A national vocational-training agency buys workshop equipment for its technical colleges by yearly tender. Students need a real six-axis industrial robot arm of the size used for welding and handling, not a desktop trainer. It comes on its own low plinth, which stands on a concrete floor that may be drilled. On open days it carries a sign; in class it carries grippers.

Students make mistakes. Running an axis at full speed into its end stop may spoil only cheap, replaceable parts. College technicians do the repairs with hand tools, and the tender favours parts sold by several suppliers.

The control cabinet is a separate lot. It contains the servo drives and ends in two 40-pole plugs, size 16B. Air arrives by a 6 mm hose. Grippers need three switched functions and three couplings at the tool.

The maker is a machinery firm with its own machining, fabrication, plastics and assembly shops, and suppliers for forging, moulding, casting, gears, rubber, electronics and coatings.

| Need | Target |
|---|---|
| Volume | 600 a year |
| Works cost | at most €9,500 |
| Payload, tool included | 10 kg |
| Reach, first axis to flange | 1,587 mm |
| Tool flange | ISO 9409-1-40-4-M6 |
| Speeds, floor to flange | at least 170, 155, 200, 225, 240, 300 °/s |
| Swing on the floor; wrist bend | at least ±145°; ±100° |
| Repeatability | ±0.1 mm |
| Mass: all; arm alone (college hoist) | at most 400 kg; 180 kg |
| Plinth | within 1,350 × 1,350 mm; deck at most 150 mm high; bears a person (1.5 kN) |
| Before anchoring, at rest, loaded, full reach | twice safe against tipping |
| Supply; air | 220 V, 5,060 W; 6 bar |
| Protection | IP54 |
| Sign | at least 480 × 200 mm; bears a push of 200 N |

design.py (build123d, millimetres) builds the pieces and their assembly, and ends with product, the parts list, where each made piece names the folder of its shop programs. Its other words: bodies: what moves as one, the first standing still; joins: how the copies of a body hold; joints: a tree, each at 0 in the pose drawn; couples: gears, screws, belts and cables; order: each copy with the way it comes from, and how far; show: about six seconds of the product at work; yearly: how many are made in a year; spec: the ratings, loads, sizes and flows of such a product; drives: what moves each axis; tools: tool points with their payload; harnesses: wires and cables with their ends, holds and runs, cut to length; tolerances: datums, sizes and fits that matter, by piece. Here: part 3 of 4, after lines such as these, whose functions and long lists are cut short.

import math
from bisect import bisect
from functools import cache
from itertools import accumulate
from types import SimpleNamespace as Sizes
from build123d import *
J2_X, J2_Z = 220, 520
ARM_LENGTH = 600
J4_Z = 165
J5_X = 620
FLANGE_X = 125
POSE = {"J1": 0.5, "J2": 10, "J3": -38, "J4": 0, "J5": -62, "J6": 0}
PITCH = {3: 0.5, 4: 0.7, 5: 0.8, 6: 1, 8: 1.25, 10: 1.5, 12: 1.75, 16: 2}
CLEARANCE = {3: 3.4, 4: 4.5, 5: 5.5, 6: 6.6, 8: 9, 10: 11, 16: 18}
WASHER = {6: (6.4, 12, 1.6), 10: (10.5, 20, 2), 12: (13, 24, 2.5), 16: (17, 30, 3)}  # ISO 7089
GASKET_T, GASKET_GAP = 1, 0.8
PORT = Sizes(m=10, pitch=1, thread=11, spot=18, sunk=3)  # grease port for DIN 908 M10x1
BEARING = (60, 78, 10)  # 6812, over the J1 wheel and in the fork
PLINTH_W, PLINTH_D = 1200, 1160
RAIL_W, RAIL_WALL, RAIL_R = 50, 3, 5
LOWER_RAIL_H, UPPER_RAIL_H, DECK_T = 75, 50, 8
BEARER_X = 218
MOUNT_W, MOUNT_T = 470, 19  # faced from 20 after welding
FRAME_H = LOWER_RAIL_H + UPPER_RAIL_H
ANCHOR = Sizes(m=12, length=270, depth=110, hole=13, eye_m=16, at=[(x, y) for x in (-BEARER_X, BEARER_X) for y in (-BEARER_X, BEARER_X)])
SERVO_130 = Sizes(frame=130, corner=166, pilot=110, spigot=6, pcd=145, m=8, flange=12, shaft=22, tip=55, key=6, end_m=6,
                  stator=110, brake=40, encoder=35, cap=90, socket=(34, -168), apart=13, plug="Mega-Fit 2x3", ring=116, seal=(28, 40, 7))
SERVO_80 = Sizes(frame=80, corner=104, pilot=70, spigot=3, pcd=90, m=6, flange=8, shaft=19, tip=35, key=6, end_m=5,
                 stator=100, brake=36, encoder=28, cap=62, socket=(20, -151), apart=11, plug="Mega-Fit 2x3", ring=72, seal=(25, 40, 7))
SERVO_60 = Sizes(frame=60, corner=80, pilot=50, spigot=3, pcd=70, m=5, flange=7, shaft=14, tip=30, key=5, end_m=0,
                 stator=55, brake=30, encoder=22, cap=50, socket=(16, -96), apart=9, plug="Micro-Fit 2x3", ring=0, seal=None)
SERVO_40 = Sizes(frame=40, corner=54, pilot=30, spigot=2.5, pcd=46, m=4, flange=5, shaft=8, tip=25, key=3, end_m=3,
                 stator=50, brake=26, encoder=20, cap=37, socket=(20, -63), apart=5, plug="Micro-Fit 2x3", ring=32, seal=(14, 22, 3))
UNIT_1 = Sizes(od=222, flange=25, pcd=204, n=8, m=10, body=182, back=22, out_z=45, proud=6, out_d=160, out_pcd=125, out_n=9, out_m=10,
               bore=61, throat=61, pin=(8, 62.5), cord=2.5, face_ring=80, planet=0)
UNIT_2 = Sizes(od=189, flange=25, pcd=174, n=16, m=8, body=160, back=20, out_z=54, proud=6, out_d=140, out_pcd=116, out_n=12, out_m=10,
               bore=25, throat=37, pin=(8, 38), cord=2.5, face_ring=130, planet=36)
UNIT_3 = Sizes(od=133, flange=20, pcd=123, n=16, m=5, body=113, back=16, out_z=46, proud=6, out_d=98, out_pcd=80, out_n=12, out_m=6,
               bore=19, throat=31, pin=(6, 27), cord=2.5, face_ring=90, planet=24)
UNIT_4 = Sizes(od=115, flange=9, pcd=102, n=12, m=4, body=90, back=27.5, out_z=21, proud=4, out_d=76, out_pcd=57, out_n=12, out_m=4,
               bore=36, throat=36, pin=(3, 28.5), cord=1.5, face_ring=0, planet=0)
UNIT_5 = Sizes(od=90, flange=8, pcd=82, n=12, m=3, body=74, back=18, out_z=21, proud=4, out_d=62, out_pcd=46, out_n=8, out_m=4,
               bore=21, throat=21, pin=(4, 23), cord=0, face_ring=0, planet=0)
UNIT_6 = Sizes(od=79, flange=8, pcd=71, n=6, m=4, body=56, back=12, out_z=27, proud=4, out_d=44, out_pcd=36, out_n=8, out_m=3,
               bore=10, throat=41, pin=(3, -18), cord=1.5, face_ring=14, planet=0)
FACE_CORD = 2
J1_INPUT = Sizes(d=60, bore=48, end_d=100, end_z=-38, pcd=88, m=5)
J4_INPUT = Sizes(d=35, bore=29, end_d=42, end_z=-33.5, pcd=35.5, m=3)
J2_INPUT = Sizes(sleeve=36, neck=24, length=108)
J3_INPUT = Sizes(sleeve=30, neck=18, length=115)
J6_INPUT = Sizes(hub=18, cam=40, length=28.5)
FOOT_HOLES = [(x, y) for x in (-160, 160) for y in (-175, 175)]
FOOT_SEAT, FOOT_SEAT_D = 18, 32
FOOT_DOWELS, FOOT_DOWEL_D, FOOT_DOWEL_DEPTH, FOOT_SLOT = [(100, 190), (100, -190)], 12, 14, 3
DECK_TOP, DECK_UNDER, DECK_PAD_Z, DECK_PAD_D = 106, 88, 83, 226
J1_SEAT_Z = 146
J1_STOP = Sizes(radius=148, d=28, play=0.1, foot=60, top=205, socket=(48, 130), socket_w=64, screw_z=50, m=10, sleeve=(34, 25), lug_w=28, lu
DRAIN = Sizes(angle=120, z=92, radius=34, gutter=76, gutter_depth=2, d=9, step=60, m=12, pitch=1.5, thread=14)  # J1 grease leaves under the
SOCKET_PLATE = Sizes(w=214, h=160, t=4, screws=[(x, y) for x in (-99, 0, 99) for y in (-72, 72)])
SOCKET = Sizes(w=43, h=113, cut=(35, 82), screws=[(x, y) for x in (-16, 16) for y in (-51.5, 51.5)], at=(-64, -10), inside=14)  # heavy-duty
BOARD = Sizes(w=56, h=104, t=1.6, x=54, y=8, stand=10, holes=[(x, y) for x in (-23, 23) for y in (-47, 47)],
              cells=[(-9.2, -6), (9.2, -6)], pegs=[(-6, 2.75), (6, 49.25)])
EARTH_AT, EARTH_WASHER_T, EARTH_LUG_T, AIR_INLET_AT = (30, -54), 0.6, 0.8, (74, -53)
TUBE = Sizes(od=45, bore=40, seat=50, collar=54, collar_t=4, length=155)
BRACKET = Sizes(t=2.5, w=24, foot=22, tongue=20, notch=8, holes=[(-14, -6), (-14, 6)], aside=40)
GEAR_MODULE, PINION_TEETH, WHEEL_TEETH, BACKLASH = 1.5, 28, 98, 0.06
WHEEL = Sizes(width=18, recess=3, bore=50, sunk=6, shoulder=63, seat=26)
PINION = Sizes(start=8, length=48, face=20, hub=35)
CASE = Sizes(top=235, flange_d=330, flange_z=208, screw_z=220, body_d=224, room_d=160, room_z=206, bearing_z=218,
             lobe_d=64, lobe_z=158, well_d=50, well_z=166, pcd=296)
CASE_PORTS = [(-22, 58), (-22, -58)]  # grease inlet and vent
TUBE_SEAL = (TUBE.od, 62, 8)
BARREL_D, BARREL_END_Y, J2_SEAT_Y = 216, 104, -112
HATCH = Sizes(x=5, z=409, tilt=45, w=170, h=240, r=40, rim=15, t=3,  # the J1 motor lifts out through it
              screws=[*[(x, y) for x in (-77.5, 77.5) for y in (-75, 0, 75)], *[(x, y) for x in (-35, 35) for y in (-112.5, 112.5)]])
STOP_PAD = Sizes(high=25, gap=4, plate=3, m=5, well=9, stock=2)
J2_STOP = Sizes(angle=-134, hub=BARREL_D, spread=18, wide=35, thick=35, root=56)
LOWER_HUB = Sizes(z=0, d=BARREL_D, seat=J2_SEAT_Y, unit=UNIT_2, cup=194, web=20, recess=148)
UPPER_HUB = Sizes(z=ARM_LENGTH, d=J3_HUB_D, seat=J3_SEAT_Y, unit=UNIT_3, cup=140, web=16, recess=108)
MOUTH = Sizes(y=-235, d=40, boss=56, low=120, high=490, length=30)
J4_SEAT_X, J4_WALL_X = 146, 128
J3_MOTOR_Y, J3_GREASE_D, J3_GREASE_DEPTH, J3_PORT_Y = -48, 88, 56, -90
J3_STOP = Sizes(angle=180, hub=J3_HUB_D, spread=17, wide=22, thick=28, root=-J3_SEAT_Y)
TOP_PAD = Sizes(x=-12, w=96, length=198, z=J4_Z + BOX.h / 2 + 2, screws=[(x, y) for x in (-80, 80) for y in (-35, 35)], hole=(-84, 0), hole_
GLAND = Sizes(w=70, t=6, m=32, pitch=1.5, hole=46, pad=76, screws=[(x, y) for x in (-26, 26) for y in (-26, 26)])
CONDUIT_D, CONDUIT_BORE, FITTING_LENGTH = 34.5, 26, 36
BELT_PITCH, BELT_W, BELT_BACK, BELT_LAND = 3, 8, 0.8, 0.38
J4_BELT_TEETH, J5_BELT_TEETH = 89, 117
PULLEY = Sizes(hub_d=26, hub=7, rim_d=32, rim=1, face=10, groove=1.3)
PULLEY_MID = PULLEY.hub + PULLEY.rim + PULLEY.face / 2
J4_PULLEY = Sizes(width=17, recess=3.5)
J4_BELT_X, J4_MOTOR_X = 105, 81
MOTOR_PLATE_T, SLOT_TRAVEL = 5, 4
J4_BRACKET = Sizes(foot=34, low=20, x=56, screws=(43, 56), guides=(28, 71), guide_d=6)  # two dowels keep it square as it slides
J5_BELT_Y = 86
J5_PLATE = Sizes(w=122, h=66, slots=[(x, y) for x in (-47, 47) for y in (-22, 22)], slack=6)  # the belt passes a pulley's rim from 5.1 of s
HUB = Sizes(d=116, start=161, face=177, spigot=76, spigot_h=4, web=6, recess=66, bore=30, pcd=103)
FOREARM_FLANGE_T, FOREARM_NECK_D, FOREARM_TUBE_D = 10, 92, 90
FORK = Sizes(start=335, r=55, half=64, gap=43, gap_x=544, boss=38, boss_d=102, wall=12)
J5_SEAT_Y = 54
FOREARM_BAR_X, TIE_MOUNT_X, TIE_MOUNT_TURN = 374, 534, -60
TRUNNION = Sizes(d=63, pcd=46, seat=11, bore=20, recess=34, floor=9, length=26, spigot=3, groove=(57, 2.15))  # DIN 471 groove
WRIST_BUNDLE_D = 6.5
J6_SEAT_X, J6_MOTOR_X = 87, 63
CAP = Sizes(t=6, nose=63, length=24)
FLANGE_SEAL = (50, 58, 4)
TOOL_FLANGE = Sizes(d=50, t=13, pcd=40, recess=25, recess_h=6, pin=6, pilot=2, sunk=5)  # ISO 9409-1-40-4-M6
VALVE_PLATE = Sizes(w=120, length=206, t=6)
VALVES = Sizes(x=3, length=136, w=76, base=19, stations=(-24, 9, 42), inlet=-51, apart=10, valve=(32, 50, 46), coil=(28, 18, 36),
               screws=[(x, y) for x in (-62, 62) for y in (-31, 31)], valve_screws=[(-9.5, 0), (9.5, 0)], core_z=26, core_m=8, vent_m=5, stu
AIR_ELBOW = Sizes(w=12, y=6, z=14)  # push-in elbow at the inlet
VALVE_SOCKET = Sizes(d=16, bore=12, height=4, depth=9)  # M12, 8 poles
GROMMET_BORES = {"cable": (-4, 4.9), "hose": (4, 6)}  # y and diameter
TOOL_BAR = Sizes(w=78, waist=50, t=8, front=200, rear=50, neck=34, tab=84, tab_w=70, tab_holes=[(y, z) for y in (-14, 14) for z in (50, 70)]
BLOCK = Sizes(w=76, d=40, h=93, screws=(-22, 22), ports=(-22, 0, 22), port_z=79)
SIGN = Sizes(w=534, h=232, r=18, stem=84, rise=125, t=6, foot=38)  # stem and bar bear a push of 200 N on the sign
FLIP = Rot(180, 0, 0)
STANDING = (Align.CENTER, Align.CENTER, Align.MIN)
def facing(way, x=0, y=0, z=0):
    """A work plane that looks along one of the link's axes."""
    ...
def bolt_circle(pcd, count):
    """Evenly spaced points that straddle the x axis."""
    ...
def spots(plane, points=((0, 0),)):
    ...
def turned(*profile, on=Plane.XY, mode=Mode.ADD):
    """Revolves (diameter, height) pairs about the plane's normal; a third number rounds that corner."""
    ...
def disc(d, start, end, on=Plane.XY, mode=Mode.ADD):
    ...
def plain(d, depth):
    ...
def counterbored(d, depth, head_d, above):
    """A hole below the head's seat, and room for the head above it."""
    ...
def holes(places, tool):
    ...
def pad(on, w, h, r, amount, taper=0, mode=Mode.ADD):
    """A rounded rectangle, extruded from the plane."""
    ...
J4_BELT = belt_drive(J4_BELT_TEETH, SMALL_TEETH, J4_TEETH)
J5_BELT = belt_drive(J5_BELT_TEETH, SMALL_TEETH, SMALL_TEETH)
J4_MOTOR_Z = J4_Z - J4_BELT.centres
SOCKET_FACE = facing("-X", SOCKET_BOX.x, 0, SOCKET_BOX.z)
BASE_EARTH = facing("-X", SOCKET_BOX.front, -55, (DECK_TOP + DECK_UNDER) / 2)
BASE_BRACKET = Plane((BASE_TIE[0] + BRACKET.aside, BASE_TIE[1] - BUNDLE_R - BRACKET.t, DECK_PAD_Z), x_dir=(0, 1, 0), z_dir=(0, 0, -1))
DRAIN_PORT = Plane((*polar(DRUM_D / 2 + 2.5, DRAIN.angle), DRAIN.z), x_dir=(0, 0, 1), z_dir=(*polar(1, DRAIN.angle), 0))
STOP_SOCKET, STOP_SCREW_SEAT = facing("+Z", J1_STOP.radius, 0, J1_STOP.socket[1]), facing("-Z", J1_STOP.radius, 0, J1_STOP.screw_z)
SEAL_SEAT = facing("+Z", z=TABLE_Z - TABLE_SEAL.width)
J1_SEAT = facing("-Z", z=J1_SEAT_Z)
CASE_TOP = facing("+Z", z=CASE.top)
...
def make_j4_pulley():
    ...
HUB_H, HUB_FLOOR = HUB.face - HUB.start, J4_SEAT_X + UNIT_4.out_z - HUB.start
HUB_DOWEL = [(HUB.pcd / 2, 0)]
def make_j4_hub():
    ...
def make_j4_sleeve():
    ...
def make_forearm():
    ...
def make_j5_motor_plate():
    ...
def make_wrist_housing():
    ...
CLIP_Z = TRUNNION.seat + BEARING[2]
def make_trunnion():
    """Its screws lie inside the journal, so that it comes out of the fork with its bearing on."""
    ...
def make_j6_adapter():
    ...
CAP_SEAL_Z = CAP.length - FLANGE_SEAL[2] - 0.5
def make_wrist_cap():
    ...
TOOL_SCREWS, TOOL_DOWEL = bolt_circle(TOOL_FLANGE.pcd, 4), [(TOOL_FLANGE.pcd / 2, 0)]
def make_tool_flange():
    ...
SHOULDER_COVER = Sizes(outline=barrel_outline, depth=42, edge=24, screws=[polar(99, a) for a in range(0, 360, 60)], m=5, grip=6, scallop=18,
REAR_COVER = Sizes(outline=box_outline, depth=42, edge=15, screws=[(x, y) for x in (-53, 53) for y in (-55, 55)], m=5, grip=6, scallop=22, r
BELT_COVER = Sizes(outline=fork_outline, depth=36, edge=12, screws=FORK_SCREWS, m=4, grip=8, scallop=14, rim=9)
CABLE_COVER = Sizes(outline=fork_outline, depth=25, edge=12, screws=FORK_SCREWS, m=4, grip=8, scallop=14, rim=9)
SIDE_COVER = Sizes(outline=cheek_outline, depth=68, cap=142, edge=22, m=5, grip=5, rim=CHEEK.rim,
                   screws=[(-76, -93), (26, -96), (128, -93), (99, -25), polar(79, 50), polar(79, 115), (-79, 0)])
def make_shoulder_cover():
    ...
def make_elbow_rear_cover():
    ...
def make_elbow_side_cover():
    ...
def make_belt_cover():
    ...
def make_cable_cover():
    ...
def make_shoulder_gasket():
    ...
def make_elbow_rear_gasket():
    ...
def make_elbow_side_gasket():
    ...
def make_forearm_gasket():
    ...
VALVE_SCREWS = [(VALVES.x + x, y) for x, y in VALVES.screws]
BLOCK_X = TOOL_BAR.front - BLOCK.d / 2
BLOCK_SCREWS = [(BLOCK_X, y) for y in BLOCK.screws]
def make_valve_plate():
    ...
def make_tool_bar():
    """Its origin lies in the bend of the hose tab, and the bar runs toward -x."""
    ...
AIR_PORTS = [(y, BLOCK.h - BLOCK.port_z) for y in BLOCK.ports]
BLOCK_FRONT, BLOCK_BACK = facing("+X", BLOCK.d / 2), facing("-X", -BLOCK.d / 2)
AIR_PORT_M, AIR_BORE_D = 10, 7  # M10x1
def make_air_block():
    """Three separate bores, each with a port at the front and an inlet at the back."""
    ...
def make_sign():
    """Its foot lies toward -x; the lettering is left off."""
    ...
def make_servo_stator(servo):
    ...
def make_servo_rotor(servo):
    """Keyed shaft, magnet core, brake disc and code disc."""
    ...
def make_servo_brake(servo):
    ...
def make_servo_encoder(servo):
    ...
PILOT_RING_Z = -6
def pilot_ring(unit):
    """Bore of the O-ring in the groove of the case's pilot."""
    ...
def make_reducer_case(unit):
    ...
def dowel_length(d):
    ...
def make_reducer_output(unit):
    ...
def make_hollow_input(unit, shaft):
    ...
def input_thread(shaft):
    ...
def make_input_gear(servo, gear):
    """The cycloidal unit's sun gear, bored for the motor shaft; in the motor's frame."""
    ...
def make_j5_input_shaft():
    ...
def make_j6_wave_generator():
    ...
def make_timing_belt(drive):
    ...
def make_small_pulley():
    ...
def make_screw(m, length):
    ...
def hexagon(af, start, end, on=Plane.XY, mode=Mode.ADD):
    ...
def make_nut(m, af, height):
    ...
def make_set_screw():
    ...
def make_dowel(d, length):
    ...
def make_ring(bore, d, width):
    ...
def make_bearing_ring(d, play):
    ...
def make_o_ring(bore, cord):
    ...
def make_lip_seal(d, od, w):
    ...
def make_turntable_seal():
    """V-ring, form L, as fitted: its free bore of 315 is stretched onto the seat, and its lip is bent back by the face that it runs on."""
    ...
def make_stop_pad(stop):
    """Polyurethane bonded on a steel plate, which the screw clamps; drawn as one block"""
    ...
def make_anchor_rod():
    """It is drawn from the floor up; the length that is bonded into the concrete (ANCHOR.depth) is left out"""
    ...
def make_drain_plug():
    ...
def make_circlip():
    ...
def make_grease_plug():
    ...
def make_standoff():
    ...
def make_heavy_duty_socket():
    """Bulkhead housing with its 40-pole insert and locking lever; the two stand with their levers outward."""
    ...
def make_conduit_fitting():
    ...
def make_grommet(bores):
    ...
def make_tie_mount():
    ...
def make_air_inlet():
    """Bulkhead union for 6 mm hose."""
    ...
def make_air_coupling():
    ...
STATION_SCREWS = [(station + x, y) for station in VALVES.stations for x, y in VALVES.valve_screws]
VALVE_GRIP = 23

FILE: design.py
def make_valve_manifold():
    v = VALVES
    with BuildPart() as manifold:
        pad(Plane.XY, v.length, v.w, 3, 7)
        pad(Plane.XY, v.length, v.valve[1], 2, v.base)
        holes(spots(Plane.XY.offset(7), v.screws), plain(CLEARANCE[4], 7))
        holes(spots(facing("+X", v.length / 2, 0, v.base / 2), [(-15, 0), (0, 0), (15, 0)]), plain(10, 8))
        pad(facing("+Z", v.inlet, AIR_ELBOW.y, v.base), AIR_ELBOW.w, AIR_ELBOW.w, 2, AIR_ELBOW.z + AIR_ELBOW.w / 2)
        holes(spots(facing("-X", v.inlet - AIR_ELBOW.w / 2, AIR_ELBOW.y, v.base + AIR_ELBOW.z)), plain(6, 9))
        holes(spots(Plane.XY.offset(v.base), STATION_SCREWS), plain(3, 10))
        socket = facing("+Z", v.inlet, -v.apart, v.base + VALVE_SOCKET.height)
        disc(VALVE_SOCKET.d, -VALVE_SOCKET.height, 0, on=socket)
        holes(spots(socket), plain(VALVE_SOCKET.bore, VALVE_SOCKET.depth))
        with Locations(*spots(socket.offset(-VALVE_SOCKET.depth), [(0, 0), *bolt_circle(5.5, 7)])):
            Cylinder(0.4, VALVE_SOCKET.depth - 1, align=STANDING)
    return manifold.part


def make_valve():
    with BuildPart() as valve:
        Box(*VALVES.valve, align=STANDING)
        fillet(valve.edges().filter_by(Axis.Y).group_by(Axis.Z)[-1], 3)
        for y in (-11, 11):
            turned((6, VALVES.valve[2]), (13, VALVES.valve[2]), (13, VALVES.valve[2] + 8), (6, VALVES.valve[2] + 8), on=facing("+Z", y=y))
        holes(spots(Plane.XY.offset(VALVE_GRIP), VALVES.valve_screws), counterbored(CLEARANCE[3], VALVE_GRIP, 6, VALVES.valve[2]))
        holes([facing(way, 0, side * VALVES.valve[1] / 2, VALVES.core_z).location for way, side in (("+Y", 1), ("-Y", -1))], plain(VALVES.core_m, VALVES.stub + 2))
    return valve.part


def make_valve_coil():
    with BuildPart() as coil:
        pad(Plane.XY, VALVES.coil[0], VALVES.coil[2], 3, VALVES.coil[1])
        disc(VALVES.core_m, -VALVES.stub, 0)
        holes([Pos(0, 0, VALVES.coil[1])], plain(VALVES.vent_m, VALVES.stub + 2))
    return coil.part


def make_pilot_silencer():
    with BuildPart() as silencer:
        hexagon(13, 0, 5)
        turned((0, -VALVES.stub), (VALVES.vent_m, -VALVES.stub), (VALVES.vent_m, 5), (12, 5), (10, 20), (0, 20))
    return silencer.part


# ==== Where things stand

BASE = Pos(0, 0, FRAME_H + MOUNT_T) * Rot(0, 0, -90)
SHOULDER = BASE * Rot(0, 0, POSE["J1"])
ARM = SHOULDER * Pos(J2_X, 0, J2_Z) * Rot(0, -POSE["J2"], 0)
ELBOW = ARM * Pos(0, 0, ARM_LENGTH) * Rot(0, -POSE["J3"], 0)
FOREARM = ELBOW * Pos(0, 0, J4_Z) * Rot(POSE["J4"], 0, 0)
HAND = FOREARM * Pos(J5_X, 0, 0) * Rot(0, -POSE["J5"], 0)
FLANGE = HAND * facing("+X", FLANGE_X).location * Rot(0, 0, POSE["J6"])
TOOL = FLANGE * Rot(0, 0, 90) * FLIP


def on(link, plane=Plane.XY, points=((0, 0),), lift=0):
    """Places on a face of a link."""
    return [link * place for place in spots(plane.offset(lift), points)]


CASE_AT = {1: SHOULDER * J1_SEAT.location, 2: SHOULDER * J2_SEAT.location, 3: ELBOW * J3_SEAT.location,
           4: ELBOW * J4_SEAT.location, 5: FOREARM * J5_SEAT.location, 6: HAND * facing("+X", J6_SEAT_X).location}
OUTPUT_AT = {1: BASE * J1_SEAT.location, 2: ARM * facing("-Y", y=J2_SEAT_Y).location, 3: ARM * Pos(0, 0, ARM_LENGTH) * J3_SEAT.location,
             4: FOREARM * facing("+X", J4_SEAT_X).location, 5: HAND * facing("-Y", y=J5_SEAT_Y).location, 6: FLANGE * Pos(0, 0, J6_SEAT_X - FLANGE_X)}
J4_DRIVE = ELBOW * facing("+X", J4_MOTOR_X, 0, J4_MOTOR_Z).location * Rot(0, 0, 90)
J5_DRIVE = FOREARM * J5_MOTOR.location
MOTOR_AT = {1: SHOULDER * J1_MOTOR.location * Rot(0, 0, 90), 2: SHOULDER * J2_MOTOR.location * Rot(0, 0, -90), 3: ELBOW * J3_MOTOR.location * Rot(0, 0, 180),
            4: J4_DRIVE, 5: J5_DRIVE * Rot(0, 0, 180), 6: HAND * facing("+X", J6_MOTOR_X).location * Rot(0, 0, 180)}
ROTOR_AT = {**MOTOR_AT, 1: MOTOR_AT[1] * Rot(0, 0, 180 / PINION_TEETH), 4: J4_DRIVE * Rot(0, 0, J4_BELT.turns[0]), 5: J5_DRIVE * Rot(0, 0, J5_BELT.turns[0] + 84)}
SERVOS = {1: SERVO_130, 2: SERVO_130, 3: SERVO_80, 4: SERVO_60, 5: SERVO_60, 6: SERVO_40}
UNITS = {1: UNIT_1, 2: UNIT_2, 3: UNIT_3, 4: UNIT_4, 5: UNIT_5, 6: UNIT_6}

WHEEL_AT = SHOULDER * Pos(0, 0, J1_SEAT_Z - J1_INPUT.end_z - WHEEL.recess)
PINION_END = ROTOR_AT[1] * Pos(0, 0, PINION.start + PINION.length)
J4_INPUT_AT = CASE_AT[4] * Rot(0, 0, 90 + J4_BELT.turns[1])
J4_PULLEY_AT = J4_INPUT_AT * Pos(0, 0, J4_INPUT.end_z + J4_PULLEY.recess - J4_PULLEY.width)
J5_DRIVEN = J5_DRIVE * Pos(J5_BELT.centres, 0, 0) * Rot(0, 0, J5_BELT.turns[1] + 84)
PULLEYS_AT = [ROTOR_AT[4] * Pos(0, 0, J4_BELT_X - J4_MOTOR_X - PULLEY_MID),
              *(place * Pos(0, 0, J5_BELT_Y - FORK.half - PULLEY_MID) for place in (ROTOR_AT[5], J5_DRIVEN))]
HUB_AT = FOREARM * facing("+X", HUB.start).location
TRUNNION_AT = HAND * TRUNNION_FACE.location
FORK_TIE_AT = on(FOREARM, TIE_MOUNT, TIE_MOUNT_SCREW)[0] * Rot(0, 0, TIE_MOUNT_TURN) * Pos(0, -TIE_MOUNT_SCREW[0][1])
CAP_AT = CASE_AT[6] * Pos(0, 0, UNIT_6.flange)

SQUEEZED, COVERED = Pos(0, 0, (GASKET_GAP - GASKET_T) / 2), Pos(0, 0, GASKET_GAP)
PLATE_AT = BASE * SOCKET_FACE.location * COVERED
PLATE_FRONT = PLATE_AT * Pos(0, 0, SOCKET_PLATE.t)
EARTHS_AT = [PLATE_AT * Pos(*EARTH_AT) * FLIP, BASE * BASE_EARTH.location, ARM * ARM_EARTH.location]
BOARD_AT = PLATE_AT * Pos(BOARD.x, BOARD.y, -BOARD.stand) * Rot(0, 180, 0)
GLAND_SEATS = [SHOULDER * SHOULDER_GLAND_FACE.location, ELBOW * ELBOW_GLAND_FACE.location]
GLANDS_AT = [place * COVERED for place in GLAND_SEATS]
PADS_AT = {2: [SHOULDER * flank.location for flank in pad_seats(J2_STOP, J2_SEAT)], 3: [ELBOW * flank.location for flank in pad_seats(J3_STOP, J3_SEAT)]}
PLUGS_AT = [*on(SHOULDER, CASE_TOP, CASE_PORTS, -PORT.sunk), *on(SHOULDER, J2_PORT), *on(ARM, hub_web(LOWER_HUB)), *on(ARM, hub_web(UPPER_HUB)),
            *on(ELBOW, J3_PORT), *on(ELBOW, J4_GAUGE_PORT)]
VALVE_PLATE_TOP = ELBOW * TOP_FACE.location * Pos(0, 0, VALVE_PLATE.t)
VALVES_AT = [VALVE_PLATE_TOP * Pos(VALVES.x + x, 0, VALVES.base) for x in VALVES.stations]
COILS_AT = [place * facing(way, 0, side * VALVES.valve[1] / 2, VALVES.core_z).location for place in VALVES_AT for way, side in (("+Y", 1), ("-Y", -1))]
BLOCK_AT = TOOL * Pos(BLOCK_X, 0, -TOOL_BAR.t - BLOCK.h)
COUPLINGS_AT = [*on(BLOCK_AT, BLOCK_FRONT, AIR_PORTS), *on(BLOCK_AT, BLOCK_BACK, AIR_PORTS[::-1])]  # each inlet in line with its port


def case_heads(axis):
    return on(CASE_AT[axis], points=case_screws(UNITS[axis]), lift=UNITS[axis].flange)


def output_heads(axis, grip):
    return on(OUTPUT_AT[axis], points=output_screws(UNITS[axis]), lift=UNITS[axis].out_z + grip)

def motor_heads(axis):
    return on(MOTOR_AT[axis] * FLIP, points=motor_screws(SERVOS[axis]), lift=SERVOS[axis].flange)


def cover_heads(link, face, cover):
    return on(link, face, cover.screws, GASKET_GAP + cover.grip)


def output_dowel_at(axis):
    unit = UNITS[axis]
    return OUTPUT_AT[axis] * Pos(unit.pin[1], 0, unit.out_z - dowel_length(unit.pin[0]) / 2)


def face_ring_at(place, z=0):
    return place * Pos(0, 0, z - 0.3 * FACE_CORD)


def motor_seal_at(axis):
    servo = SERVOS[axis]
    return MOTOR_AT[axis] * Pos(0, 0, servo.spigot - servo.seal[2])


# Cap screws ISO 4762, class 12.9, all but the earth screws with thread lock: thread, length, the body that they move with, the face that they bear on
# Torques in N m, for the aluminium: M3 1.3, M4 3, M5 6.5, M6 13, M8 28, M10 65, M16 200. The J2 and J3 output faces get liquid sealant round their screws
# These bear on hardened washers, at 170 MPa at most
WASHERED = ["Foot screw", "J1 output screw", "Shoulder screw", "J2 output screw", "J3 output screw"]
SCREWS = {
    "Foot screw": (16, 40, "base", on(BASE, points=FOOT_HOLES, lift=FOOT_SEAT)),
    "Connector plate screw": (5, 12, "base", on(PLATE_FRONT, points=SOCKET_PLATE.screws)),
    "Socket screw": (4, 8, "base", on(PLATE_FRONT, points=SOCKET_SCREWS, lift=4)),
    "Board screw": (3, 6, "base", on(BOARD_AT, points=BOARD.holes, lift=BOARD.t)),
    "Earth screw": (5, 12, "base", on(PLATE_FRONT, points=[EARTH_AT])),
    "Base earth screw": (5, 10, "base", on(EARTHS_AT[1], lift=EARTH_WASHER_T + EARTH_LUG_T)),
    "Base bracket screw": (4, 10, "base", on(BASE, BASE_BRACKET, BRACKET.holes, BRACKET.t)),
    "J1 output screw": (10, 40, "base", output_heads(1, J1_SEAT_Z - UNIT_1.out_z - DECK_PAD_Z)),
    "J1 case screw": (10, 45, "shoulder", case_heads(1)),
    "J1 wheel screw": (5, 16, "J1 input", on(WHEEL_AT, points=bolt_circle(J1_INPUT.pcd, 6), lift=WHEEL.width - WHEEL.sunk)),
    "J1 pinion screw, thread lock": (6, 16, "J1 rotor", on(PINION_END, lift=2)),
    "J1 motor screw": (8, 25, "shoulder", motor_heads(1)),
    "Case bracket screw": (4, 10, "shoulder", on(SHOULDER, CASE_BRACKET, BRACKET.holes, BRACKET.t)),
    "Shoulder screw": (10, 35, "shoulder", on(SHOULDER, CASE_UNDER, CASE_SCREWS)),
    "J1 buffer screw": (J1_STOP.m, 25, "base", on(BASE, STOP_SCREW_SEAT)),
    "J2 buffer screw": (STOP_PAD.m, 12, "shoulder", [place * Pos(0, 0, STOP_PAD.plate) for place in PADS_AT[2]]),
    "J2 case screw": (8, 45, "shoulder", case_heads(2)),
    "J2 motor screw": (8, 25, "shoulder", motor_heads(2)),
    "J2 gear screw": (6, 65, "J2 rotor", on(ROTOR_AT[2], lift=J2_INPUT.length)),
    "Shoulder cover screw": (5, 16, "shoulder", cover_heads(SHOULDER, BARREL_END, SHOULDER_COVER)),
    "Hatch screw, thread lock": (5, 12, "shoulder", on(SHOULDER, HATCH_FACE, HATCH.screws, GASKET_GAP + HATCH.t)),
    "Shoulder gland screw": (5, 14, "shoulder", on(GLANDS_AT[0], points=GLAND.screws, lift=GLAND.t)),
    "J2 output screw": (10, 40, "upper arm", output_heads(2, LOWER_HUB.web)),
    "J3 output screw": (6, 30, "upper arm", output_heads(3, UPPER_HUB.web)),
    "Arm earth screw": (5, 10, "upper arm", on(EARTHS_AT[2], lift=EARTH_WASHER_T + EARTH_LUG_T)),
    "J3 case screw": (5, 30, "elbow", case_heads(3)),
    "J3 motor screw": (6, 20, "elbow", motor_heads(3)),
    "J3 gear screw": (5, 90, "J3 rotor", on(ROTOR_AT[3], lift=J3_INPUT.length)),
    "J3 buffer screw": (STOP_PAD.m, 12, "elbow", [place * Pos(0, 0, STOP_PAD.plate) for place in PADS_AT[3]]),
    "J4 motor screw": (5, 12, "elbow", motor_heads(4)),
    "J4 bracket screw, thread lock": (6, 16, "elbow", [ELBOW * place * Pos(0, 0, MOTOR_PLATE_T) for place in J4_BRACKET_SCREWS]),
    "J4 case screw": (4, 16, "elbow", case_heads(4)),
    "J4 pulley screw": (3, 18, "J4 input", on(J4_PULLEY_AT * FLIP, points=bolt_circle(J4_INPUT.pcd, 6))),
    "Elbow tie screw": (4, 10, "elbow", on(ELBOW, ELBOW_TIE_MOUNT, TIE_MOUNT_SCREW, 3)),
    "Elbow side screw": (5, 16, "elbow", cover_heads(ELBOW, CHEEK_FACE, SIDE_COVER)),
    "Elbow rear screw": (5, 16, "elbow", cover_heads(ELBOW, REAR_FACE, REAR_COVER)),
    "Elbow gland screw": (5, 14, "elbow", on(GLANDS_AT[1], points=GLAND.screws, lift=GLAND.t)),
    "Valve plate screw": (6, 16, "elbow", on(VALVE_PLATE_TOP, points=TOP_PAD.screws)),
    "Manifold screw": (4, 12, "elbow", on(VALVE_PLATE_TOP, points=VALVE_SCREWS, lift=7)),
    "Valve screw": (3, 30, "elbow", on(VALVE_PLATE_TOP * Pos(VALVES.x, 0), points=STATION_SCREWS, lift=VALVES.base + VALVE_GRIP)),
    "J4 output screw": (4, 12, "forearm", output_heads(4, HUB.web)),
    "Forearm screw": (5, 20, "forearm", on(HUB_AT, points=bolt_circle(HUB.pcd, 12), lift=HUB_H + FOREARM_FLANGE_T)),
    "J5 case screw": (3, 16, "forearm", on(CASE_AT[5] * FLIP, points=case_screws(UNIT_5))),
    "J5 motor screw": (5, 12, "forearm", motor_heads(5)),
    "J5 plate screw": (5, 12, "forearm", on(J5_DRIVE, points=J5_PLATE.slots, lift=MOTOR_PLATE_T)),
    "Tie mount screw": (4, 10, "forearm", on(FOREARM, TIE_MOUNT, TIE_MOUNT_SCREW, 3)),
    "Belt cover screw": (4, 16, "forearm", cover_heads(FOREARM, BELT_FACE, BELT_COVER)),
    "Cable cover screw": (4, 16, "forearm", cover_heads(FOREARM, CABLE_FACE, CABLE_COVER)),
    "J5 output screw": (4, 12, "wrist", on(HAND, WRIST_INSIDE, output_screws(UNIT_5))),
    "Trunnion screw": (4, 35, "wrist", on(TRUNNION_AT, points=TRUNNION_SCREWS, lift=TRUNNION.length)),
    "J6 motor screw": (4, 10, "wrist", motor_heads(6)),
    "J6 cam screw": (3, 10, "J6 rotor", on(ROTOR_AT[6], lift=J6_INPUT.length)),
    "J6 case screw": (4, 45, "wrist", on(CAP_AT, points=case_screws(UNIT_6), lift=CAP.t)),
    "J6 output screw": (3, 10, "flange", on(FLANGE, points=output_screws(UNIT_6), lift=-TOOL_FLANGE.sunk)),
    "Tool screw": (6, 16, "flange", on(FLANGE, points=TOOL_SCREWS, lift=TOOL_BAR.t)),
    "Sign screw": (6, 25, "flange", on(TOOL, points=BLOCK_SCREWS, lift=SIGN.t)),
}


def screws(name):
    m, length, _, places = SCREWS[name]
    lift = WASHER[m][2] if name in WASHERED else 0
    return [place * Pos(0, 0, lift) * make_screw(m, length) for place in places]


def washers(name):
    m, _, _, places = SCREWS[name]
    return [place * make_ring(*WASHER[m]) for place in places]


if __name__ == "__main__":
    front_rails = [Rot(0, 0, turn) * Pos(0, (RAIL_W - PLINTH_D) / 2) for turn in (0, 180)]
    side_rails = [Rot(0, 0, turn) * Pos(0, (RAIL_W - PLINTH_W) / 2) for turn in (90, 270)]
    lower, upper = Pos(0, 0, LOWER_RAIL_H / 2), Pos(0, 0, FRAME_H - UPPER_RAIL_H / 2)
    pilot_groove = Pos(0, 0, PILOT_RING_Z)
    assembly = Compound(children=[
        *[lower * place * make_lower_front_rail() for place in front_rails],  # Lower front rail
        *[lower * place * make_lower_side_rail() for place in side_rails],  # Lower side rail
        *[upper * place * make_upper_front_rail() for place in front_rails],  # Upper front rail
        *[upper * place * make_upper_side_rail() for place in side_rails],  # Upper side rail
        *[Location((x, 0, FRAME_H / 2), (0, 0, 90)) * make_bearer() for x in (-BEARER_X, BEARER_X)],  # Bearer
        Pos(0, 0, FRAME_H) * make_deck(),  # Deck-1
        BASE * Pos(0, 0, -MOUNT_T) * make_mounting_plate(),  # Mounting plate-1
        *[Pos(x, y) * make_anchor_rod() for x, y in ANCHOR.at],  # Floor anchor
        *[place * make_ring(*WASHER[ANCHOR.m]) for place in on(BASE, points=ANCHOR.at)],  # Anchor washer
        *[place * make_nut(ANCHOR.m, 18, 10.8) for place in on(BASE, points=ANCHOR.at, lift=WASHER[ANCHOR.m][2])],  # Anchor nut

        BASE * make_base(),  # Base-1
        *[place * make_dowel(FOOT_DOWEL_D, 24) for place in on(BASE, points=FOOT_DOWELS, lift=-11)],  # Foot dowel
        BASE * Pos(0, 0, DECK_PAD_Z) * make_cable_tube(),  # Cable tube-1
        BASE * Pos(0, 0, DECK_PAD_Z + TUBE.length) * make_tube_liner(),  # Tube liner-1
        BASE * Pos(J1_STOP.radius, 0, J1_STOP.foot) * make_stop_pin(),  # Stop pin-1
        BASE * Pos(J1_STOP.radius, 0, J1_STOP.top - 1) * FLIP * make_ring(J1_STOP.d - 0.5, *J1_STOP.sleeve),  # Stop buffer-1
        BASE * DRAIN_PORT.offset(-0.5).location * make_drain_plug(),  # Drain plug-1
        BASE * SOCKET_FACE.location * SQUEEZED * make_connector_gasket(),  # Connector gasket-1
        PLATE_AT * make_connector_plate(),  # Connector plate-1
        *[PLATE_FRONT * Pos(x, 0) * Rot(0, 0, turn) * make_heavy_duty_socket() for x, turn in zip(SOCKET.at, (0, 180))],  # Heavy-duty socket
        PLATE_FRONT * Pos(*AIR_INLET_AT) * make_air_inlet(),  # Air inlet-1
        PLATE_AT * Pos(*AIR_INLET_AT) * FLIP * make_nut(12, 15, 3),  # Air inlet nut-1
        *[place * make_ring(5.3, 10, EARTH_WASHER_T) for place in EARTHS_AT],  # Earth washer
        EARTHS_AT[0] * Pos(0, 0, EARTH_WASHER_T + EARTH_LUG_T) * make_nut(5, 8, 4.7),  # Earth nut-1
        *[place * FLIP * make_standoff() for place in on(PLATE_AT, points=BOARD_POSTS)],  # Standoff
        BOARD_AT * make_battery_board(),  # Battery board-1
        BASE * BASE_BRACKET.location * make_base_bracket(),  # Base bracket-1
        SHOULDER * CASE_BRACKET.location * make_cable_bracket(),  # Cable bracket-1

        *[MOTOR_AT[axis] * make_servo_stator(SERVO_130) for axis in (1, 2)],  # Motor 1500 W stator
        *[ROTOR_AT[axis] * make_servo_rotor(SERVO_130) for axis in (1, 2)],  # Motor 1500 W rotor
        *[MOTOR_AT[axis] * make_servo_brake(SERVO_130) for axis in (1, 2)],  # Motor 1500 W brake
        *[MOTOR_AT[axis] * make_servo_encoder(SERVO_130) for axis in (1, 2)],  # Motor 1500 W encoder
        MOTOR_AT[3] * make_servo_stator(SERVO_80),  # Motor 1000 W stator-1
        ROTOR_AT[3] * make_servo_rotor(SERVO_80),  # Motor 1000 W rotor-1
        MOTOR_AT[3] * make_servo_brake(SERVO_80),  # Motor 1000 W brake-1
        MOTOR_AT[3] * make_servo_encoder(SERVO_80),  # Motor 1000 W encoder-1
        *[MOTOR_AT[axis] * make_servo_stator(SERVO_60) for axis in (4, 5)],  # Motor 200 W stator
        *[ROTOR_AT[axis] * make_servo_rotor(SERVO_60) for axis in (4, 5)],  # Motor 200 W rotor
        *[MOTOR_AT[axis] * make_servo_brake(SERVO_60) for axis in (4, 5)],  # Motor 200 W brake
        *[MOTOR_AT[axis] * make_servo_encoder(SERVO_60) for axis in (4, 5)],  # Motor 200 W encoder
        MOTOR_AT[6] * make_servo_stator(SERVO_40),  # Motor 100 W stator-1
        ROTOR_AT[6] * make_servo_rotor(SERVO_40),  # Motor 100 W rotor-1
        MOTOR_AT[6] * make_servo_brake(SERVO_40),  # Motor 100 W brake-1
        MOTOR_AT[6] * make_servo_encoder(SERVO_40),  # Motor 100 W encoder-1
        *[motor_seal_at(axis) * make_lip_seal(*SERVO_130.seal) for axis in (1, 2)],  # Large motor seal
        motor_seal_at(3) * make_lip_seal(*SERVO_80.seal),  # Small motor seal-1
        motor_seal_at(6) * make_lip_seal(*SERVO_40.seal),  # J6 motor seal-1

        CASE_AT[1] * make_reducer_case(UNIT_1),  # J1 reducer case-1
        OUTPUT_AT[1] * make_reducer_output(UNIT_1),  # J1 reducer output-1
        CASE_AT[1] * make_hollow_input(UNIT_1, J1_INPUT),  # J1 reducer input-1
        WHEEL_AT * make_j1_wheel(),  # J1 wheel-1
        WHEEL_AT * Pos(0, 0, WHEEL.seat) * make_bearing_ring(BEARING[0], 0),  # J1 bearing inner ring-1
        WHEEL_AT * Pos(0, 0, WHEEL.seat) * make_bearing_ring(BEARING[1], 0.1),  # J1 bearing outer ring-1
        ROTOR_AT[1] * Pos(0, 0, PINION.start) * make_j1_pinion(),  # J1 pinion-1
        PINION_END * make_ring(6.4, 30, 2),  # Pinion washer-1
        SHOULDER * make_gear_case(),  # Gear case-1
        SHOULDER * Pos(0, 0, CASE.top - 0.5) * FLIP * make_lip_seal(*TUBE_SEAL),  # Tube seal-1
        BASE * SEAL_SEAT.location * make_turntable_seal(),  # Turntable seal-1
        SHOULDER * make_shoulder(),  # Shoulder-1
        SHOULDER * BARREL_END.location * SQUEEZED * make_shoulder_gasket(),  # Shoulder gasket-1
        SHOULDER * BARREL_END.location * COVERED * make_shoulder_cover(),  # Shoulder cover-1
        SHOULDER * HATCH_FACE.location * SQUEEZED * make_hatch_gasket(),  # Hatch gasket-1
        SHOULDER * HATCH_FACE.location * COVERED * make_hatch(),  # Hatch-1

        CASE_AT[2] * make_reducer_case(UNIT_2),  # J2 reducer case-1
        OUTPUT_AT[2] * make_reducer_output(UNIT_2),  # J2 reducer output-1
        ROTOR_AT[2] * make_input_gear(SERVO_130, J2_INPUT),  # J2 reducer input-1
        ARM * make_upper_arm(),  # Upper arm-1
        *[ARM * Pos(0, MOUTH.y, z) * make_ring(CONDUIT_D, MOUTH.d + 0.4, MOUTH.length) for z in (MOUTH.low, MOUTH.high)],  # Conduit bush
        *[place * SQUEEZED * make_gland_gasket() for place in GLAND_SEATS],  # Gland gasket
        *[place * make_gland_plate() for place in GLANDS_AT],  # Gland plate
        *[place * Pos(0, 0, GLAND.t) * make_conduit_fitting() for place in GLANDS_AT],  # Conduit fitting

        CASE_AT[3] * make_reducer_case(UNIT_3),  # J3 reducer case-1
        OUTPUT_AT[3] * make_reducer_output(UNIT_3),  # J3 reducer output-1
        ROTOR_AT[3] * make_input_gear(SERVO_80, J3_INPUT),  # J3 reducer input-1
        ELBOW * make_elbow(),  # Elbow-1
        ELBOW * CHEEK_FACE.location * SQUEEZED * make_elbow_side_gasket(),  # Elbow side gasket-1
        ELBOW * CHEEK_FACE.location * COVERED * make_elbow_side_cover(),  # Elbow side cover-1
        ELBOW * REAR_FACE.location * SQUEEZED * make_elbow_rear_gasket(),  # Elbow rear gasket-1
        ELBOW * REAR_FACE.location * COVERED * make_elbow_rear_cover(),  # Elbow rear cover-1

        ELBOW * facing("+Y", J4_MOTOR_X, J3_MOTOR_Y, J4_BRACKET_Z).location * make_j4_motor_bracket(),  # J4 motor bracket-1
        *[ELBOW * place * Pos(0, 0, -5) * make_dowel(J4_BRACKET.guide_d, 10) for place in J4_GUIDES],  # Guide dowel
        *[place * make_small_pulley() for place in PULLEYS_AT],  # Small pulley
        *[place * facing("+X", key_top(SERVO_60) + 4, 0, PULLEY.hub / 2).location * make_set_screw() for place in PULLEYS_AT],  # Set screw
        J4_DRIVE * Pos(0, 0, J4_BELT_X - J4_MOTOR_X) * make_timing_belt(J4_BELT),  # J4 belt-1
        J4_PULLEY_AT * make_j4_pulley(),  # J4 pulley-1
        CASE_AT[4] * make_reducer_case(UNIT_4),  # J4 reducer case-1
        OUTPUT_AT[4] * make_reducer_output(UNIT_4),  # J4 reducer output-1
        J4_INPUT_AT * make_hollow_input(UNIT_4, J4_INPUT),  # J4 reducer input-1
        HUB_AT * make_j4_hub(),  # J4 hub-1
        HUB_AT * Pos(0, 0, HUB_FLOOR + HUB.web) * make_j4_sleeve(),  # J4 sleeve-1
        HUB_AT * Pos(*HUB_DOWEL[0], HUB_H - 6) * make_dowel(4, 12),  # Forearm dowel-1
        FOREARM * make_forearm(),  # Forearm-1
        *[FOREARM * face.location * SQUEEZED * make_forearm_gasket() for face in (BELT_FACE, CABLE_FACE)],  # Forearm gasket
        FOREARM * BELT_FACE.location * COVERED * make_belt_cover(),  # Belt cover-1
        FOREARM * CABLE_FACE.location * COVERED * make_cable_cover(),  # Cable cover-1
        *[place * make_tie_mount() for place in (FORK_TIE_AT, ELBOW * ELBOW_TIE_MOUNT.location)],  # Tie mount

        J5_DRIVE * make_j5_motor_plate(),  # J5 motor plate-1
        J5_DRIVE * Pos(0, 0, J5_BELT_Y - FORK.half) * make_timing_belt(J5_BELT),  # J5 belt-1
        CASE_AT[5] * make_reducer_case(UNIT_5),  # J5 reducer case-1
        OUTPUT_AT[5] * make_reducer_output(UNIT_5),  # J5 reducer output-1
        J5_DRIVEN * Pos(0, 0, J5_SEAT_Y - FORK.half) * FLIP * make_j5_input_shaft(),  # J5 reducer input-1
        HAND * make_wrist_housing(),  # Wrist housing-1
        TRUNNION_AT * make_trunnion(),  # Trunnion-1
        TRUNNION_AT * Pos(0, 0, TRUNNION.seat) * make_bearing_ring(BEARING[0], 0),  # J5 bearing inner ring-1
        TRUNNION_AT * Pos(0, 0, TRUNNION.seat) * make_bearing_ring(BEARING[1], 0.1),  # J5 bearing outer ring-1
        TRUNNION_AT * Pos(0, 0, CLIP_Z) * make_circlip(),  # Circlip-1
        TRUNNION_AT * Pos(0, 0, TRUNNION.floor) * make_grommet([(0, WRIST_BUNDLE_D)]),  # Wrist grommet-1

        HAND * facing("+X", J6_MOTOR_X).location * make_j6_adapter(),  # J6 adapter-1
        CASE_AT[6] * make_reducer_case(UNIT_6),  # J6 reducer case-1
        OUTPUT_AT[6] * make_reducer_output(UNIT_6),  # J6 reducer output-1
        ROTOR_AT[6] * make_j6_wave_generator(),  # J6 reducer input-1
        CAP_AT * make_wrist_cap(),  # Wrist cap-1
        CAP_AT * Pos(0, 0, CAP_SEAL_Z + FLANGE_SEAL[2]) * FLIP * make_lip_seal(*FLANGE_SEAL),  # Flange seal-1
        FLANGE * make_tool_flange(),  # Tool flange-1

        *[output_dowel_at(axis) * make_dowel(8, 20) for axis in (1, 2)],  # Dowel 8
        SHOULDER * Pos(*CASE_DOWEL, CASE.top - 10) * make_dowel(8, 20),  # Dowel 8-3
        output_dowel_at(3) * make_dowel(6, 16),  # Dowel 6-1
        output_dowel_at(5) * make_dowel(4, 12),  # Dowel 4-1
        *[output_dowel_at(axis) * make_dowel(3, 10) for axis in (4, 6)],  # Dowel 3
        CASE_AT[1] * pilot_groove * make_o_ring(pilot_ring(UNIT_1), UNIT_1.cord),  # J1 case O-ring-1
        CASE_AT[2] * pilot_groove * make_o_ring(pilot_ring(UNIT_2), UNIT_2.cord),  # J2 case O-ring-1
        CASE_AT[3] * pilot_groove * make_o_ring(pilot_ring(UNIT_3), UNIT_3.cord),  # J3 case O-ring-1
        CASE_AT[4] * pilot_groove * make_o_ring(pilot_ring(UNIT_4), UNIT_4.cord),  # J4 case O-ring-1
        CASE_AT[6] * pilot_groove * make_o_ring(pilot_ring(UNIT_6), UNIT_6.cord),  # J6 case O-ring-1
        face_ring_at(OUTPUT_AT[1], UNIT_1.out_z) * make_o_ring(UNIT_1.face_ring, FACE_CORD),  # J1 output O-ring-1
        face_ring_at(OUTPUT_AT[2], UNIT_2.out_z) * make_o_ring(UNIT_2.face_ring, FACE_CORD),  # J2 output O-ring-1
        face_ring_at(OUTPUT_AT[3], UNIT_3.out_z) * make_o_ring(UNIT_3.face_ring, FACE_CORD),  # J3 output O-ring-1
        *[face_ring_at(MOTOR_AT[axis]) * make_o_ring(SERVO_130.ring, FACE_CORD) for axis in (1, 2)],  # Large face O-ring
        face_ring_at(MOTOR_AT[3]) * make_o_ring(SERVO_80.ring, FACE_CORD),  # Small face O-ring-1
        face_ring_at(MOTOR_AT[6]) * make_o_ring(SERVO_40.ring, FACE_CORD),  # J6 face O-ring-1
        face_ring_at(OUTPUT_AT[6], UNIT_6.out_z) * make_o_ring(UNIT_6.face_ring, FACE_CORD),  # J6 output O-ring-1
        *[place * make_stop_pad(J2_STOP) for place in PADS_AT[2]],  # J2 stop pad
        *[place * make_stop_pad(J3_STOP) for place in PADS_AT[3]],  # J3 stop pad
        *[place * make_grease_plug() for place in PLUGS_AT],  # Grease plug

        ELBOW * TOP_FACE.location * make_valve_plate(),  # Valve plate-1
        VALVE_PLATE_TOP * Pos(*TOP_PAD.hole) * make_grommet(list(GROMMET_BORES.values())),  # Grommet-1
        VALVE_PLATE_TOP * Pos(VALVES.x, 0) * make_valve_manifold(),  # Valve manifold-1
        *[place * make_valve() for place in VALVES_AT],  # Valve
        *[place * make_valve_coil() for place in COILS_AT],  # Valve coil
        *[place * Pos(0, 0, VALVES.coil[1]) * make_pilot_silencer() for place in COILS_AT[::2]],  # Pilot silencer
        FLANGE * Pos(*TOOL_DOWEL[0], -7) * make_dowel(TOOL_FLANGE.pin, 12),  # Tool dowel-1
        FLANGE * Rot(0, 0, -90) * Pos(TOOL_BAR.rear, 0) * make_tool_bar(),  # Tool bar-1
        BLOCK_AT * make_air_block(),  # Air block-1
        *[place * make_air_coupling() for place in COUPLINGS_AT],  # Air coupling
        TOOL * Pos(TOOL_BAR.front - SIGN.foot, 0) * Rot(0, 0, 180) * make_sign(),  # Sign-1

        *washers("Foot screw"),  # Foot washer
        *washers("J1 output screw"),  # J1 output washer
        *washers("Shoulder screw"),  # Shoulder washer
        *washers("J2 output screw"),  # J2 output washer
        *washers("J3 output screw"),  # J3 output washer
        *screws("Foot screw"),  # Foot screw
        *screws("Connector plate screw"),  # Connector plate screw
        *screws("Socket screw"),  # Socket screw
        *screws("Board screw"),  # Board screw
        *screws("Earth screw"),  # Earth screw
        *screws("Base earth screw"),  # Base earth screw
        *screws("Base bracket screw"),  # Base bracket screw
        *screws("J1 output screw"),  # J1 output screw
        *screws("J1 case screw"),  # J1 case screw
        *screws("J1 wheel screw"),  # J1 wheel screw
        *screws("J1 pinion screw, thread lock"),  # J1 pinion screw, thread lock
        *screws("J1 motor screw"),  # J1 motor screw
        *screws("Case bracket screw"),  # Case bracket screw
        *screws("Shoulder screw"),  # Shoulder screw
        *screws("J1 buffer screw"),  # J1 buffer screw
        *screws("J2 buffer screw"),  # J2 buffer screw
        *screws("J2 case screw"),  # J2 case screw
        *screws("J2 motor screw"),  # J2 motor screw
        *screws("J2 gear screw"),  # J2 gear screw
        *screws("Shoulder cover screw"),  # Shoulder cover screw
        *screws("Hatch screw, thread lock"),  # Hatch screw, thread lock

        *screws("Shoulder gland screw"),  # Shoulder gland screw
        *screws("J2 output screw"),  # J2 output screw
        *screws("J3 output screw"),  # J3 output screw
        *screws("Arm earth screw"),  # Arm earth screw
        *screws("J3 case screw"),  # J3 case screw
        *screws("J3 motor screw"),  # J3 motor screw
        *screws("J3 gear screw"),  # J3 gear screw
        *screws("J3 buffer screw"),  # J3 buffer screw
        *screws("J4 motor screw"),  # J4 motor screw
        *screws("J4 bracket screw, thread lock"),  # J4 bracket screw, thread lock
        *screws("J4 case screw"),  # J4 case screw
        *screws("J4 pulley screw"),  # J4 pulley screw
        *screws("Elbow tie screw"),  # Elbow tie screw
        *screws("Elbow side screw"),  # Elbow side screw
        *screws("Elbow rear screw"),  # Elbow rear screw
        *screws("Elbow gland screw"),  # Elbow gland screw
        *screws("Valve plate screw"),  # Valve plate screw
        *screws("Manifold screw"),  # Manifold screw
        *screws("Valve screw"),  # Valve screw
        *screws("J4 output screw"),  # J4 output screw
        *screws("Forearm screw"),  # Forearm screw
        *screws("J5 case screw"),  # J5 case screw
        *screws("J5 motor screw"),  # J5 motor screw
        *screws("J5 plate screw"),  # J5 plate screw
        *screws("Tie mount screw"),  # Tie mount screw
        *screws("Belt cover screw"),  # Belt cover screw
        *screws("Cable cover screw"),  # Cable cover screw
        *screws("J5 output screw"),  # J5 output screw
        *screws("Trunnion screw"),  # Trunnion screw
        *screws("J6 motor screw"),  # J6 motor screw
        *screws("J6 cam screw"),  # J6 cam screw
        *screws("J6 case screw"),  # J6 case screw
        *screws("J6 output screw"),  # J6 output screw
        *screws("Tool screw"),  # Tool screw
        *screws("Sign screw"),  # Sign screw
    ])


# ==== The product

def copies(name, count=None):
    return [f"{name}-{k + 1}" for k in range(count or len(SCREWS[name][3]))]


def first(*names):
    return [f"{name}-1" for name in names]


def washer_name(screw):
    return screw.replace("screw", "washer")


def point(place, x=0, y=0, z=0):
    return [round(v, 4) for v in (place * Pos(x, y, z)).position]


def way(place, x=0, y=0, z=0):
    return [round(v, 7) for v in (place * Pos(x, y, z)).position - place.position]


def made(material, finish, *names):
    return {name: {"folder": name.lower().replace(" ", "_"), "material": material, "finish": finish} for name in names}


def bought(what, material, finish, grams, threads=None):
    return {"bought": what, "material": material, "finish": finish, "grams": grams, **({"threads": threads} if threads else {})}


def threads(m, points, start, end, male=False, pitch=None):
    return [{"male": male, "d": m, "pitch": pitch or PITCH[m], "from": [x, y, start], "to": [x, y, end]} for x, y in points]


CENTRE = [(0, 0)]
ORANGE, PLINTH_GREY = "#e8452c paint", "#3f3e3d paint"
MOTORS = {1: ("Motor 1500 W", 1), 2: ("Motor 1500 W", 2), 3: ("Motor 1000 W", 1), 4: ("Motor 200 W", 1), 5: ("Motor 200 W", 2), 6: ("Motor 100 W", 1)}


def servo_pieces(name, servo, rating, brake, grams):
    what = f"AC servo motor 220 V, {rating}, frame {servo.frame}, with absolute encoder and 24 V spring brake {brake} N m"
    end = threads(servo.end_m, CENTRE, servo.tip, servo.tip - 3 * servo.end_m) if servo.end_m else None
    return {f"{name} stator": bought(what, "aluminium and steel", "black paint", 0.6 * grams),
            f"{name} rotor": bought(what, "alloy steel", "bright steel", 0.2 * grams, end),
            f"{name} brake": bought(what, "steel", "dark grey paint", 0.16 * grams),
            f"{name} encoder": bought(what, "aluminium", "black paint", 0.04 * grams)}


def reducer_pieces(axis, what, grams, shaft=None):
    unit = UNITS[axis]
    output = threads(unit.out_m, output_screws(unit), unit.out_z, unit.out_z - 2 * unit.out_m - 2)
    drive = shaft and threads(shaft.m, bolt_circle(shaft.pcd, 6), shaft.end_z, shaft.end_z + input_thread(shaft))
    return {f"J{axis} reducer case": bought(what, "alloy steel", "grey steel", grams[0]),
            f"J{axis} reducer output": bought(what, "bearing steel", "bright steel", grams[1], output),
            f"J{axis} reducer input": bought(what, "alloy steel", "bright steel", grams[2], drive)}


def coil_seat(side):
    mouth, floor = ([0, side * (VALVES.valve[1] / 2 - depth), VALVES.core_z] for depth in (0, VALVES.stub + 2))
    return {"male": False, "d": VALVES.core_m, "pitch": PITCH[VALVES.core_m], "from": mouth, "to": floor}


def motor(axis, *parts):
    name, copy = MOTORS[axis]
    return [f"{name} {part}-{copy}" for part in parts or ("stator", "brake", "encoder", "rotor")]


def motor_case(axis):
    return motor(axis, "stator", "brake", "encoder")


def reducer(axis, *parts):
    return [f"J{axis} reducer {part}-1" for part in parts or ("case", "output", "input")]


# The foundry delivers the castings in T6; the reducers' screws engage 1.75 d and more
PIECES = {
    **made("mild steel S235", PLINTH_GREY, "Lower front rail", "Lower side rail", "Upper front rail", "Upper side rail", "Bearer", "Deck", "Mounting plate"),
    **made("aluminium A356", ORANGE, "Base", "Shoulder", "Upper arm", "Elbow", "Forearm", "Wrist housing",
           "Shoulder cover", "Elbow side cover", "Elbow rear cover", "Belt cover", "Cable cover"),
    **made("aluminium A356", "aluminium", "Gear case"),
    **made("aluminium 6061-T6", ORANGE, "J4 hub", "J6 adapter", "Wrist cap", "Gland plate"),
    **made("aluminium 6061-T6", "aluminium", "J4 pulley", "Air block"),
    **made("aluminium 6061-T6", "#d6d0bd paint", "Valve plate"),
    **made("mild steel S235", ORANGE, "Hatch"),
    **made("mild steel S235", "black paint", "Connector plate", "Tool bar"),
    **made("mild steel S235", "zinc steel", "Base bracket", "Cable bracket", "J4 motor bracket", "J5 motor plate"),
    **made("aluminium 5052-H32", "#6e6a6c paint", "Sign"),
    **made("steel C45", "bright steel", "Cable tube", "Trunnion", "Tool flange"),
    **made("alloy steel 42CrMo4", "bright steel", "J1 wheel", "J1 pinion"),
    **made("structural steel S355", "bright steel", "Stop pin"),
    **made("acetal (POM)", "white plastic", "J4 sleeve", "Tube liner"),
    **made("rubber NBR", "black rubber", "Connector gasket", "Shoulder gasket", "Hatch gasket", "Elbow side gasket", "Elbow rear gasket", "Forearm gasket",
           "Gland gasket"),
    **made("FR4", "green", "Battery board"),
    **servo_pieces("Motor 1500 W", SERVO_130, "1.5 kW, 5.7 N m, 2500 rpm, top 4000 rpm", 10, 8600),
    **servo_pieces("Motor 1000 W", SERVO_80, "1 kW, 3.18 N m, 3000 rpm, top 5000 rpm", 6, 3900),
    **servo_pieces("Motor 200 W", SERVO_60, "200 W, 0.64 N m, 3000 rpm, top 5000 rpm", 1.3, 1300),
    **servo_pieces("Motor 100 W", SERVO_40, "100 W, 0.32 N m, 3000 rpm, top 5000 rpm", 0.32, 620),
    **reducer_pieces(1, "hollow cycloidal reducer RV 50C, 32.54 to 1, 490 N m, with angular contact main bearings", (6600, 7000, 1300), J1_INPUT),
    **reducer_pieces(2, "cycloidal reducer RV 80N, 121 to 1, 784 N m, with angular contact main bearings", (4500, 4800, 400)),
    **reducer_pieces(3, "cycloidal reducer RV 25N, 81 to 1, 245 N m, with angular contact main bearings", (1800, 2000, 300)),
    **reducer_pieces(4, "strain wave reducer size 25 with hollow input shaft 29 and crossed roller bearing, 50 to 1, 39 N m", (1428, 420, 200), J4_INPUT),
    **reducer_pieces(5, "strain wave reducer, sealed unit 20, 80 to 1, 34 N m, with input shaft and crossed roller bearing", (780, 300, 100)),
    **reducer_pieces(6, "strain wave reducer, unit 17, 80 to 1, 22 N m, with crossed roller bearing", (400, 200, 80)),
    "Small pulley": bought("timing pulley HTD 3M, 30 teeth, 8 mm belt, bore 14, keyway", "aluminium 6061", "aluminium", 22,
                           [{"male": False, "d": 4, "pitch": PITCH[4], "from": [key_top(SERVO_60), 0, PULLEY.hub / 2],
                             "to": [PULLEY.hub_d / 2, 0, PULLEY.hub / 2]}]),
    **{name: {**bought(f"timing belt HTD 3M, 3 mm pitch, {BELT_W} wide, endless, {teeth * BELT_PITCH} long, {teeth} teeth",
                       "rubber", "black rubber", 6), "flexible": True}
       for name, teeth in (("J4 belt", J4_BELT_TEETH), ("J5 belt", J5_BELT_TEETH))},
    **{f"J{axis} bearing {ring} ring": bought("thin section bearing 60 x 78 x 10, radial, sealed, C3, 11.4 kN", "bearing steel", "ground steel", 52)
       for axis in (1, 5) for ring in ("inner", "outer")},
    "Circlip": {**bought("shaft circlip DIN 471 60 x 2, groove 57 x 2.15", "spring steel", "blackened steel", 13), "flexible": True},
    "Tube seal": bought("rotary shaft seal 45 x 62 x 8, type A, nbr", "rubber", "black rubber", 25),
    "Large motor seal": bought("rotary shaft seal 28 x 40 x 7, type A, nbr", "rubber", "black rubber", 9),
    "Small motor seal": bought("rotary shaft seal 25 x 40 x 7, type A, nbr", "rubber", "black rubber", 10),
    "J6 motor seal": bought("rotary shaft seal 14 x 22 x 3, type G, nbr", "rubber", "black rubber", 1),
    "Turntable seal": bought("V-ring VL 350, nbr", "rubber NBR", "black rubber", 42),
    "Flange seal": bought("rotary shaft seal 50 x 58 x 4, type G, nbr", "rubber", "black rubber", 5),
    **{f"J{axis} case O-ring": {"bought": f"ORING {pilot_ring(unit):g}x{unit.cord}"} for axis, unit in UNITS.items() if unit.cord},
    **{f"J{axis} output O-ring": {"bought": f"ORING {unit.face_ring}x{FACE_CORD}"} for axis, unit in UNITS.items() if unit.face_ring},
    "Large face O-ring": {"bought": f"ORING {SERVO_130.ring}x{FACE_CORD}"},
    "Small face O-ring": {"bought": f"ORING {SERVO_80.ring}x{FACE_CORD}"},
    "J6 face O-ring": {"bought": f"ORING {SERVO_40.ring}x{FACE_CORD}"},
    **{f"Dowel {d}": {"bought": f"ISO2338 {d}x{dowel_length(d)}"} for d in (3, 4, 6, 8)},
    "Foot dowel": {"bought": "ISO2338 12x24"},
    "Forearm dowel": {"bought": "ISO2338 4x12"},
    "Tool dowel": {"bought": "ISO2338 6x12"},
    "Guide dowel": {"bought": "ISO2338 6x10"},
    "Set screw": {"bought": "ISO4026 M4x4"},
    "Earth nut": {"bought": "ISO4032 M5"},
    "Earth washer": bought("toothed lock washer DIN 6798 A, 5.3 x 10 x 0.6", "spring steel", "zinc steel", 0.3),
    "Pinion washer": bought("shaft end washer 6.4 x 30 x 2", "steel", "blackened steel", 10),
    **{washer_name(name): bought(f"hardened washer ISO 7089 M{SCREWS[name][0]}, 300 HV", "hardened steel", "blackened steel",
                                 {6: 1, 10: 3.6, 16: 11}[SCREWS[name][0]]) for name in WASHERED},
    "Floor anchor": bought("bonded anchor rod M12 x 270, 8.8, with resin capsule, set 110 deep in the concrete floor", "steel", "zinc steel", 200,
                           threads(ANCHOR.m, CENTRE, ANCHOR.length - ANCHOR.depth, 0, True)),
    "Anchor washer": {"bought": f"ISO7089 M{ANCHOR.m}", "finish": "zinc steel"},
    "Anchor nut": {"bought": f"ISO4032 M{ANCHOR.m}", "finish": "zinc steel"},
    "Stop buffer": bought("polyurethane buffer sleeve 27.5 x 34 x 25, 95 Shore A", "polyurethane rubber", "black rubber", 9),
    **{f"J{axis} stop pad": bought(f"polyurethane buffer block {STOP_PAD.high} x {stop.wide} x {stop.thick}, 95 Shore A, on a steel plate, counterbored for M5",
                                   "polyurethane on steel", "black rubber", grams) for axis, stop, grams in ((2, J2_STOP, 50), (3, J3_STOP, 27))},
    "Drain plug": bought("taper screw plug DIN906 M12x1.5, hexagon socket 6", "mild steel S235", "zinc steel", 7,
                         threads(DRAIN.m, CENTRE, 0, -10, True, DRAIN.pitch)),
    "Grease plug": bought("screw plug DIN908 M10x1 with bonded seal, hexagon socket 5", "mild steel S235", "zinc steel", 7,
                          threads(PORT.m, CENTRE, 0, -8, True, PORT.pitch)),
    "Heavy-duty socket": bought("heavy-duty connector 16B, bulkhead housing with 40-pole coded crimp insert, 500 V 16 A", "aluminium", "grey paint", 260),
    "Standoff": bought("hexagon standoff M3 x 10, male-female, stud 4 long, brass", "brass", "brass", 2,
                       threads(3, CENTRE, 0, -SOCKET_PLATE.t, True) + threads(3, CENTRE, BOARD.stand, 3)),
    "Conduit fitting": bought("conduit gland M32x1.5 for corrugated conduit 34.5", "PA6", "black plastic", 30,
                              threads(GLAND.m, CENTRE, 0, -GLAND.t - 4, True, GLAND.pitch)),
    "Conduit bush": bought("clamping grommet for corrugated conduit 34.5, hole 40", "rubber", "black rubber", 12),
    "Grommet": bought("split sealing grommet, hole 20, for a 5 mm cable and a 6 mm hose", "rubber", "black rubber", 3),
    "Wrist grommet": bought("split strain relief grommet, hole 20, for a 6.5 mm bundle", "rubber", "black rubber", 3),
    "Tie mount": bought("cable tie mount for an M4 screw", "PA6", "white plastic", 1),
    "Air inlet": bought("push-in bulkhead union M12x1 for 6 mm hose", "brass", "nickel", 18, threads(12, CENTRE, 0, -14, True, 1)),
    "Air inlet nut": bought("hex lock nut M12x1, 15 across flats", "brass", "nickel", 2, threads(12, CENTRE, 0, 3, False, 1)),
    "Air coupling": bought("self-sealing air coupling NW 5, M10x1", "brass", "brass", 42, threads(AIR_PORT_M, CENTRE, 0, -7, True, 1)),
    **{name: bought("valve terminal with three double solenoid 5/2 valves, 24 V 1 W, IP65, M12 socket", *rest) for name, *rest in (
        ("Valve manifold", "aluminium", "aluminium", 330, threads(3, STATION_SCREWS, VALVES.base, VALVES.base - 10)),
        ("Valve", "aluminium", "#cfcabb paint", 130, [coil_seat(side) for side in (-1, 1)]),
        ("Valve coil", "steel and PA6", "black plastic", 35,
         threads(VALVES.core_m, CENTRE, 0, -VALVES.stub, True) + threads(VALVES.vent_m, CENTRE, VALVES.coil[1], VALVES.coil[1] - VALVES.stub - 2)),
        ("Pilot silencer", "brass", "brass", 12, threads(VALVES.vent_m, CENTRE, 0, -VALVES.stub, True)))},
    **{name: {"bought": f"ISO4762 M{m}x{length}"} for name, (m, length, _, _) in SCREWS.items()},
}
PIECES["Forearm screw"]["finish"] = ORANGE
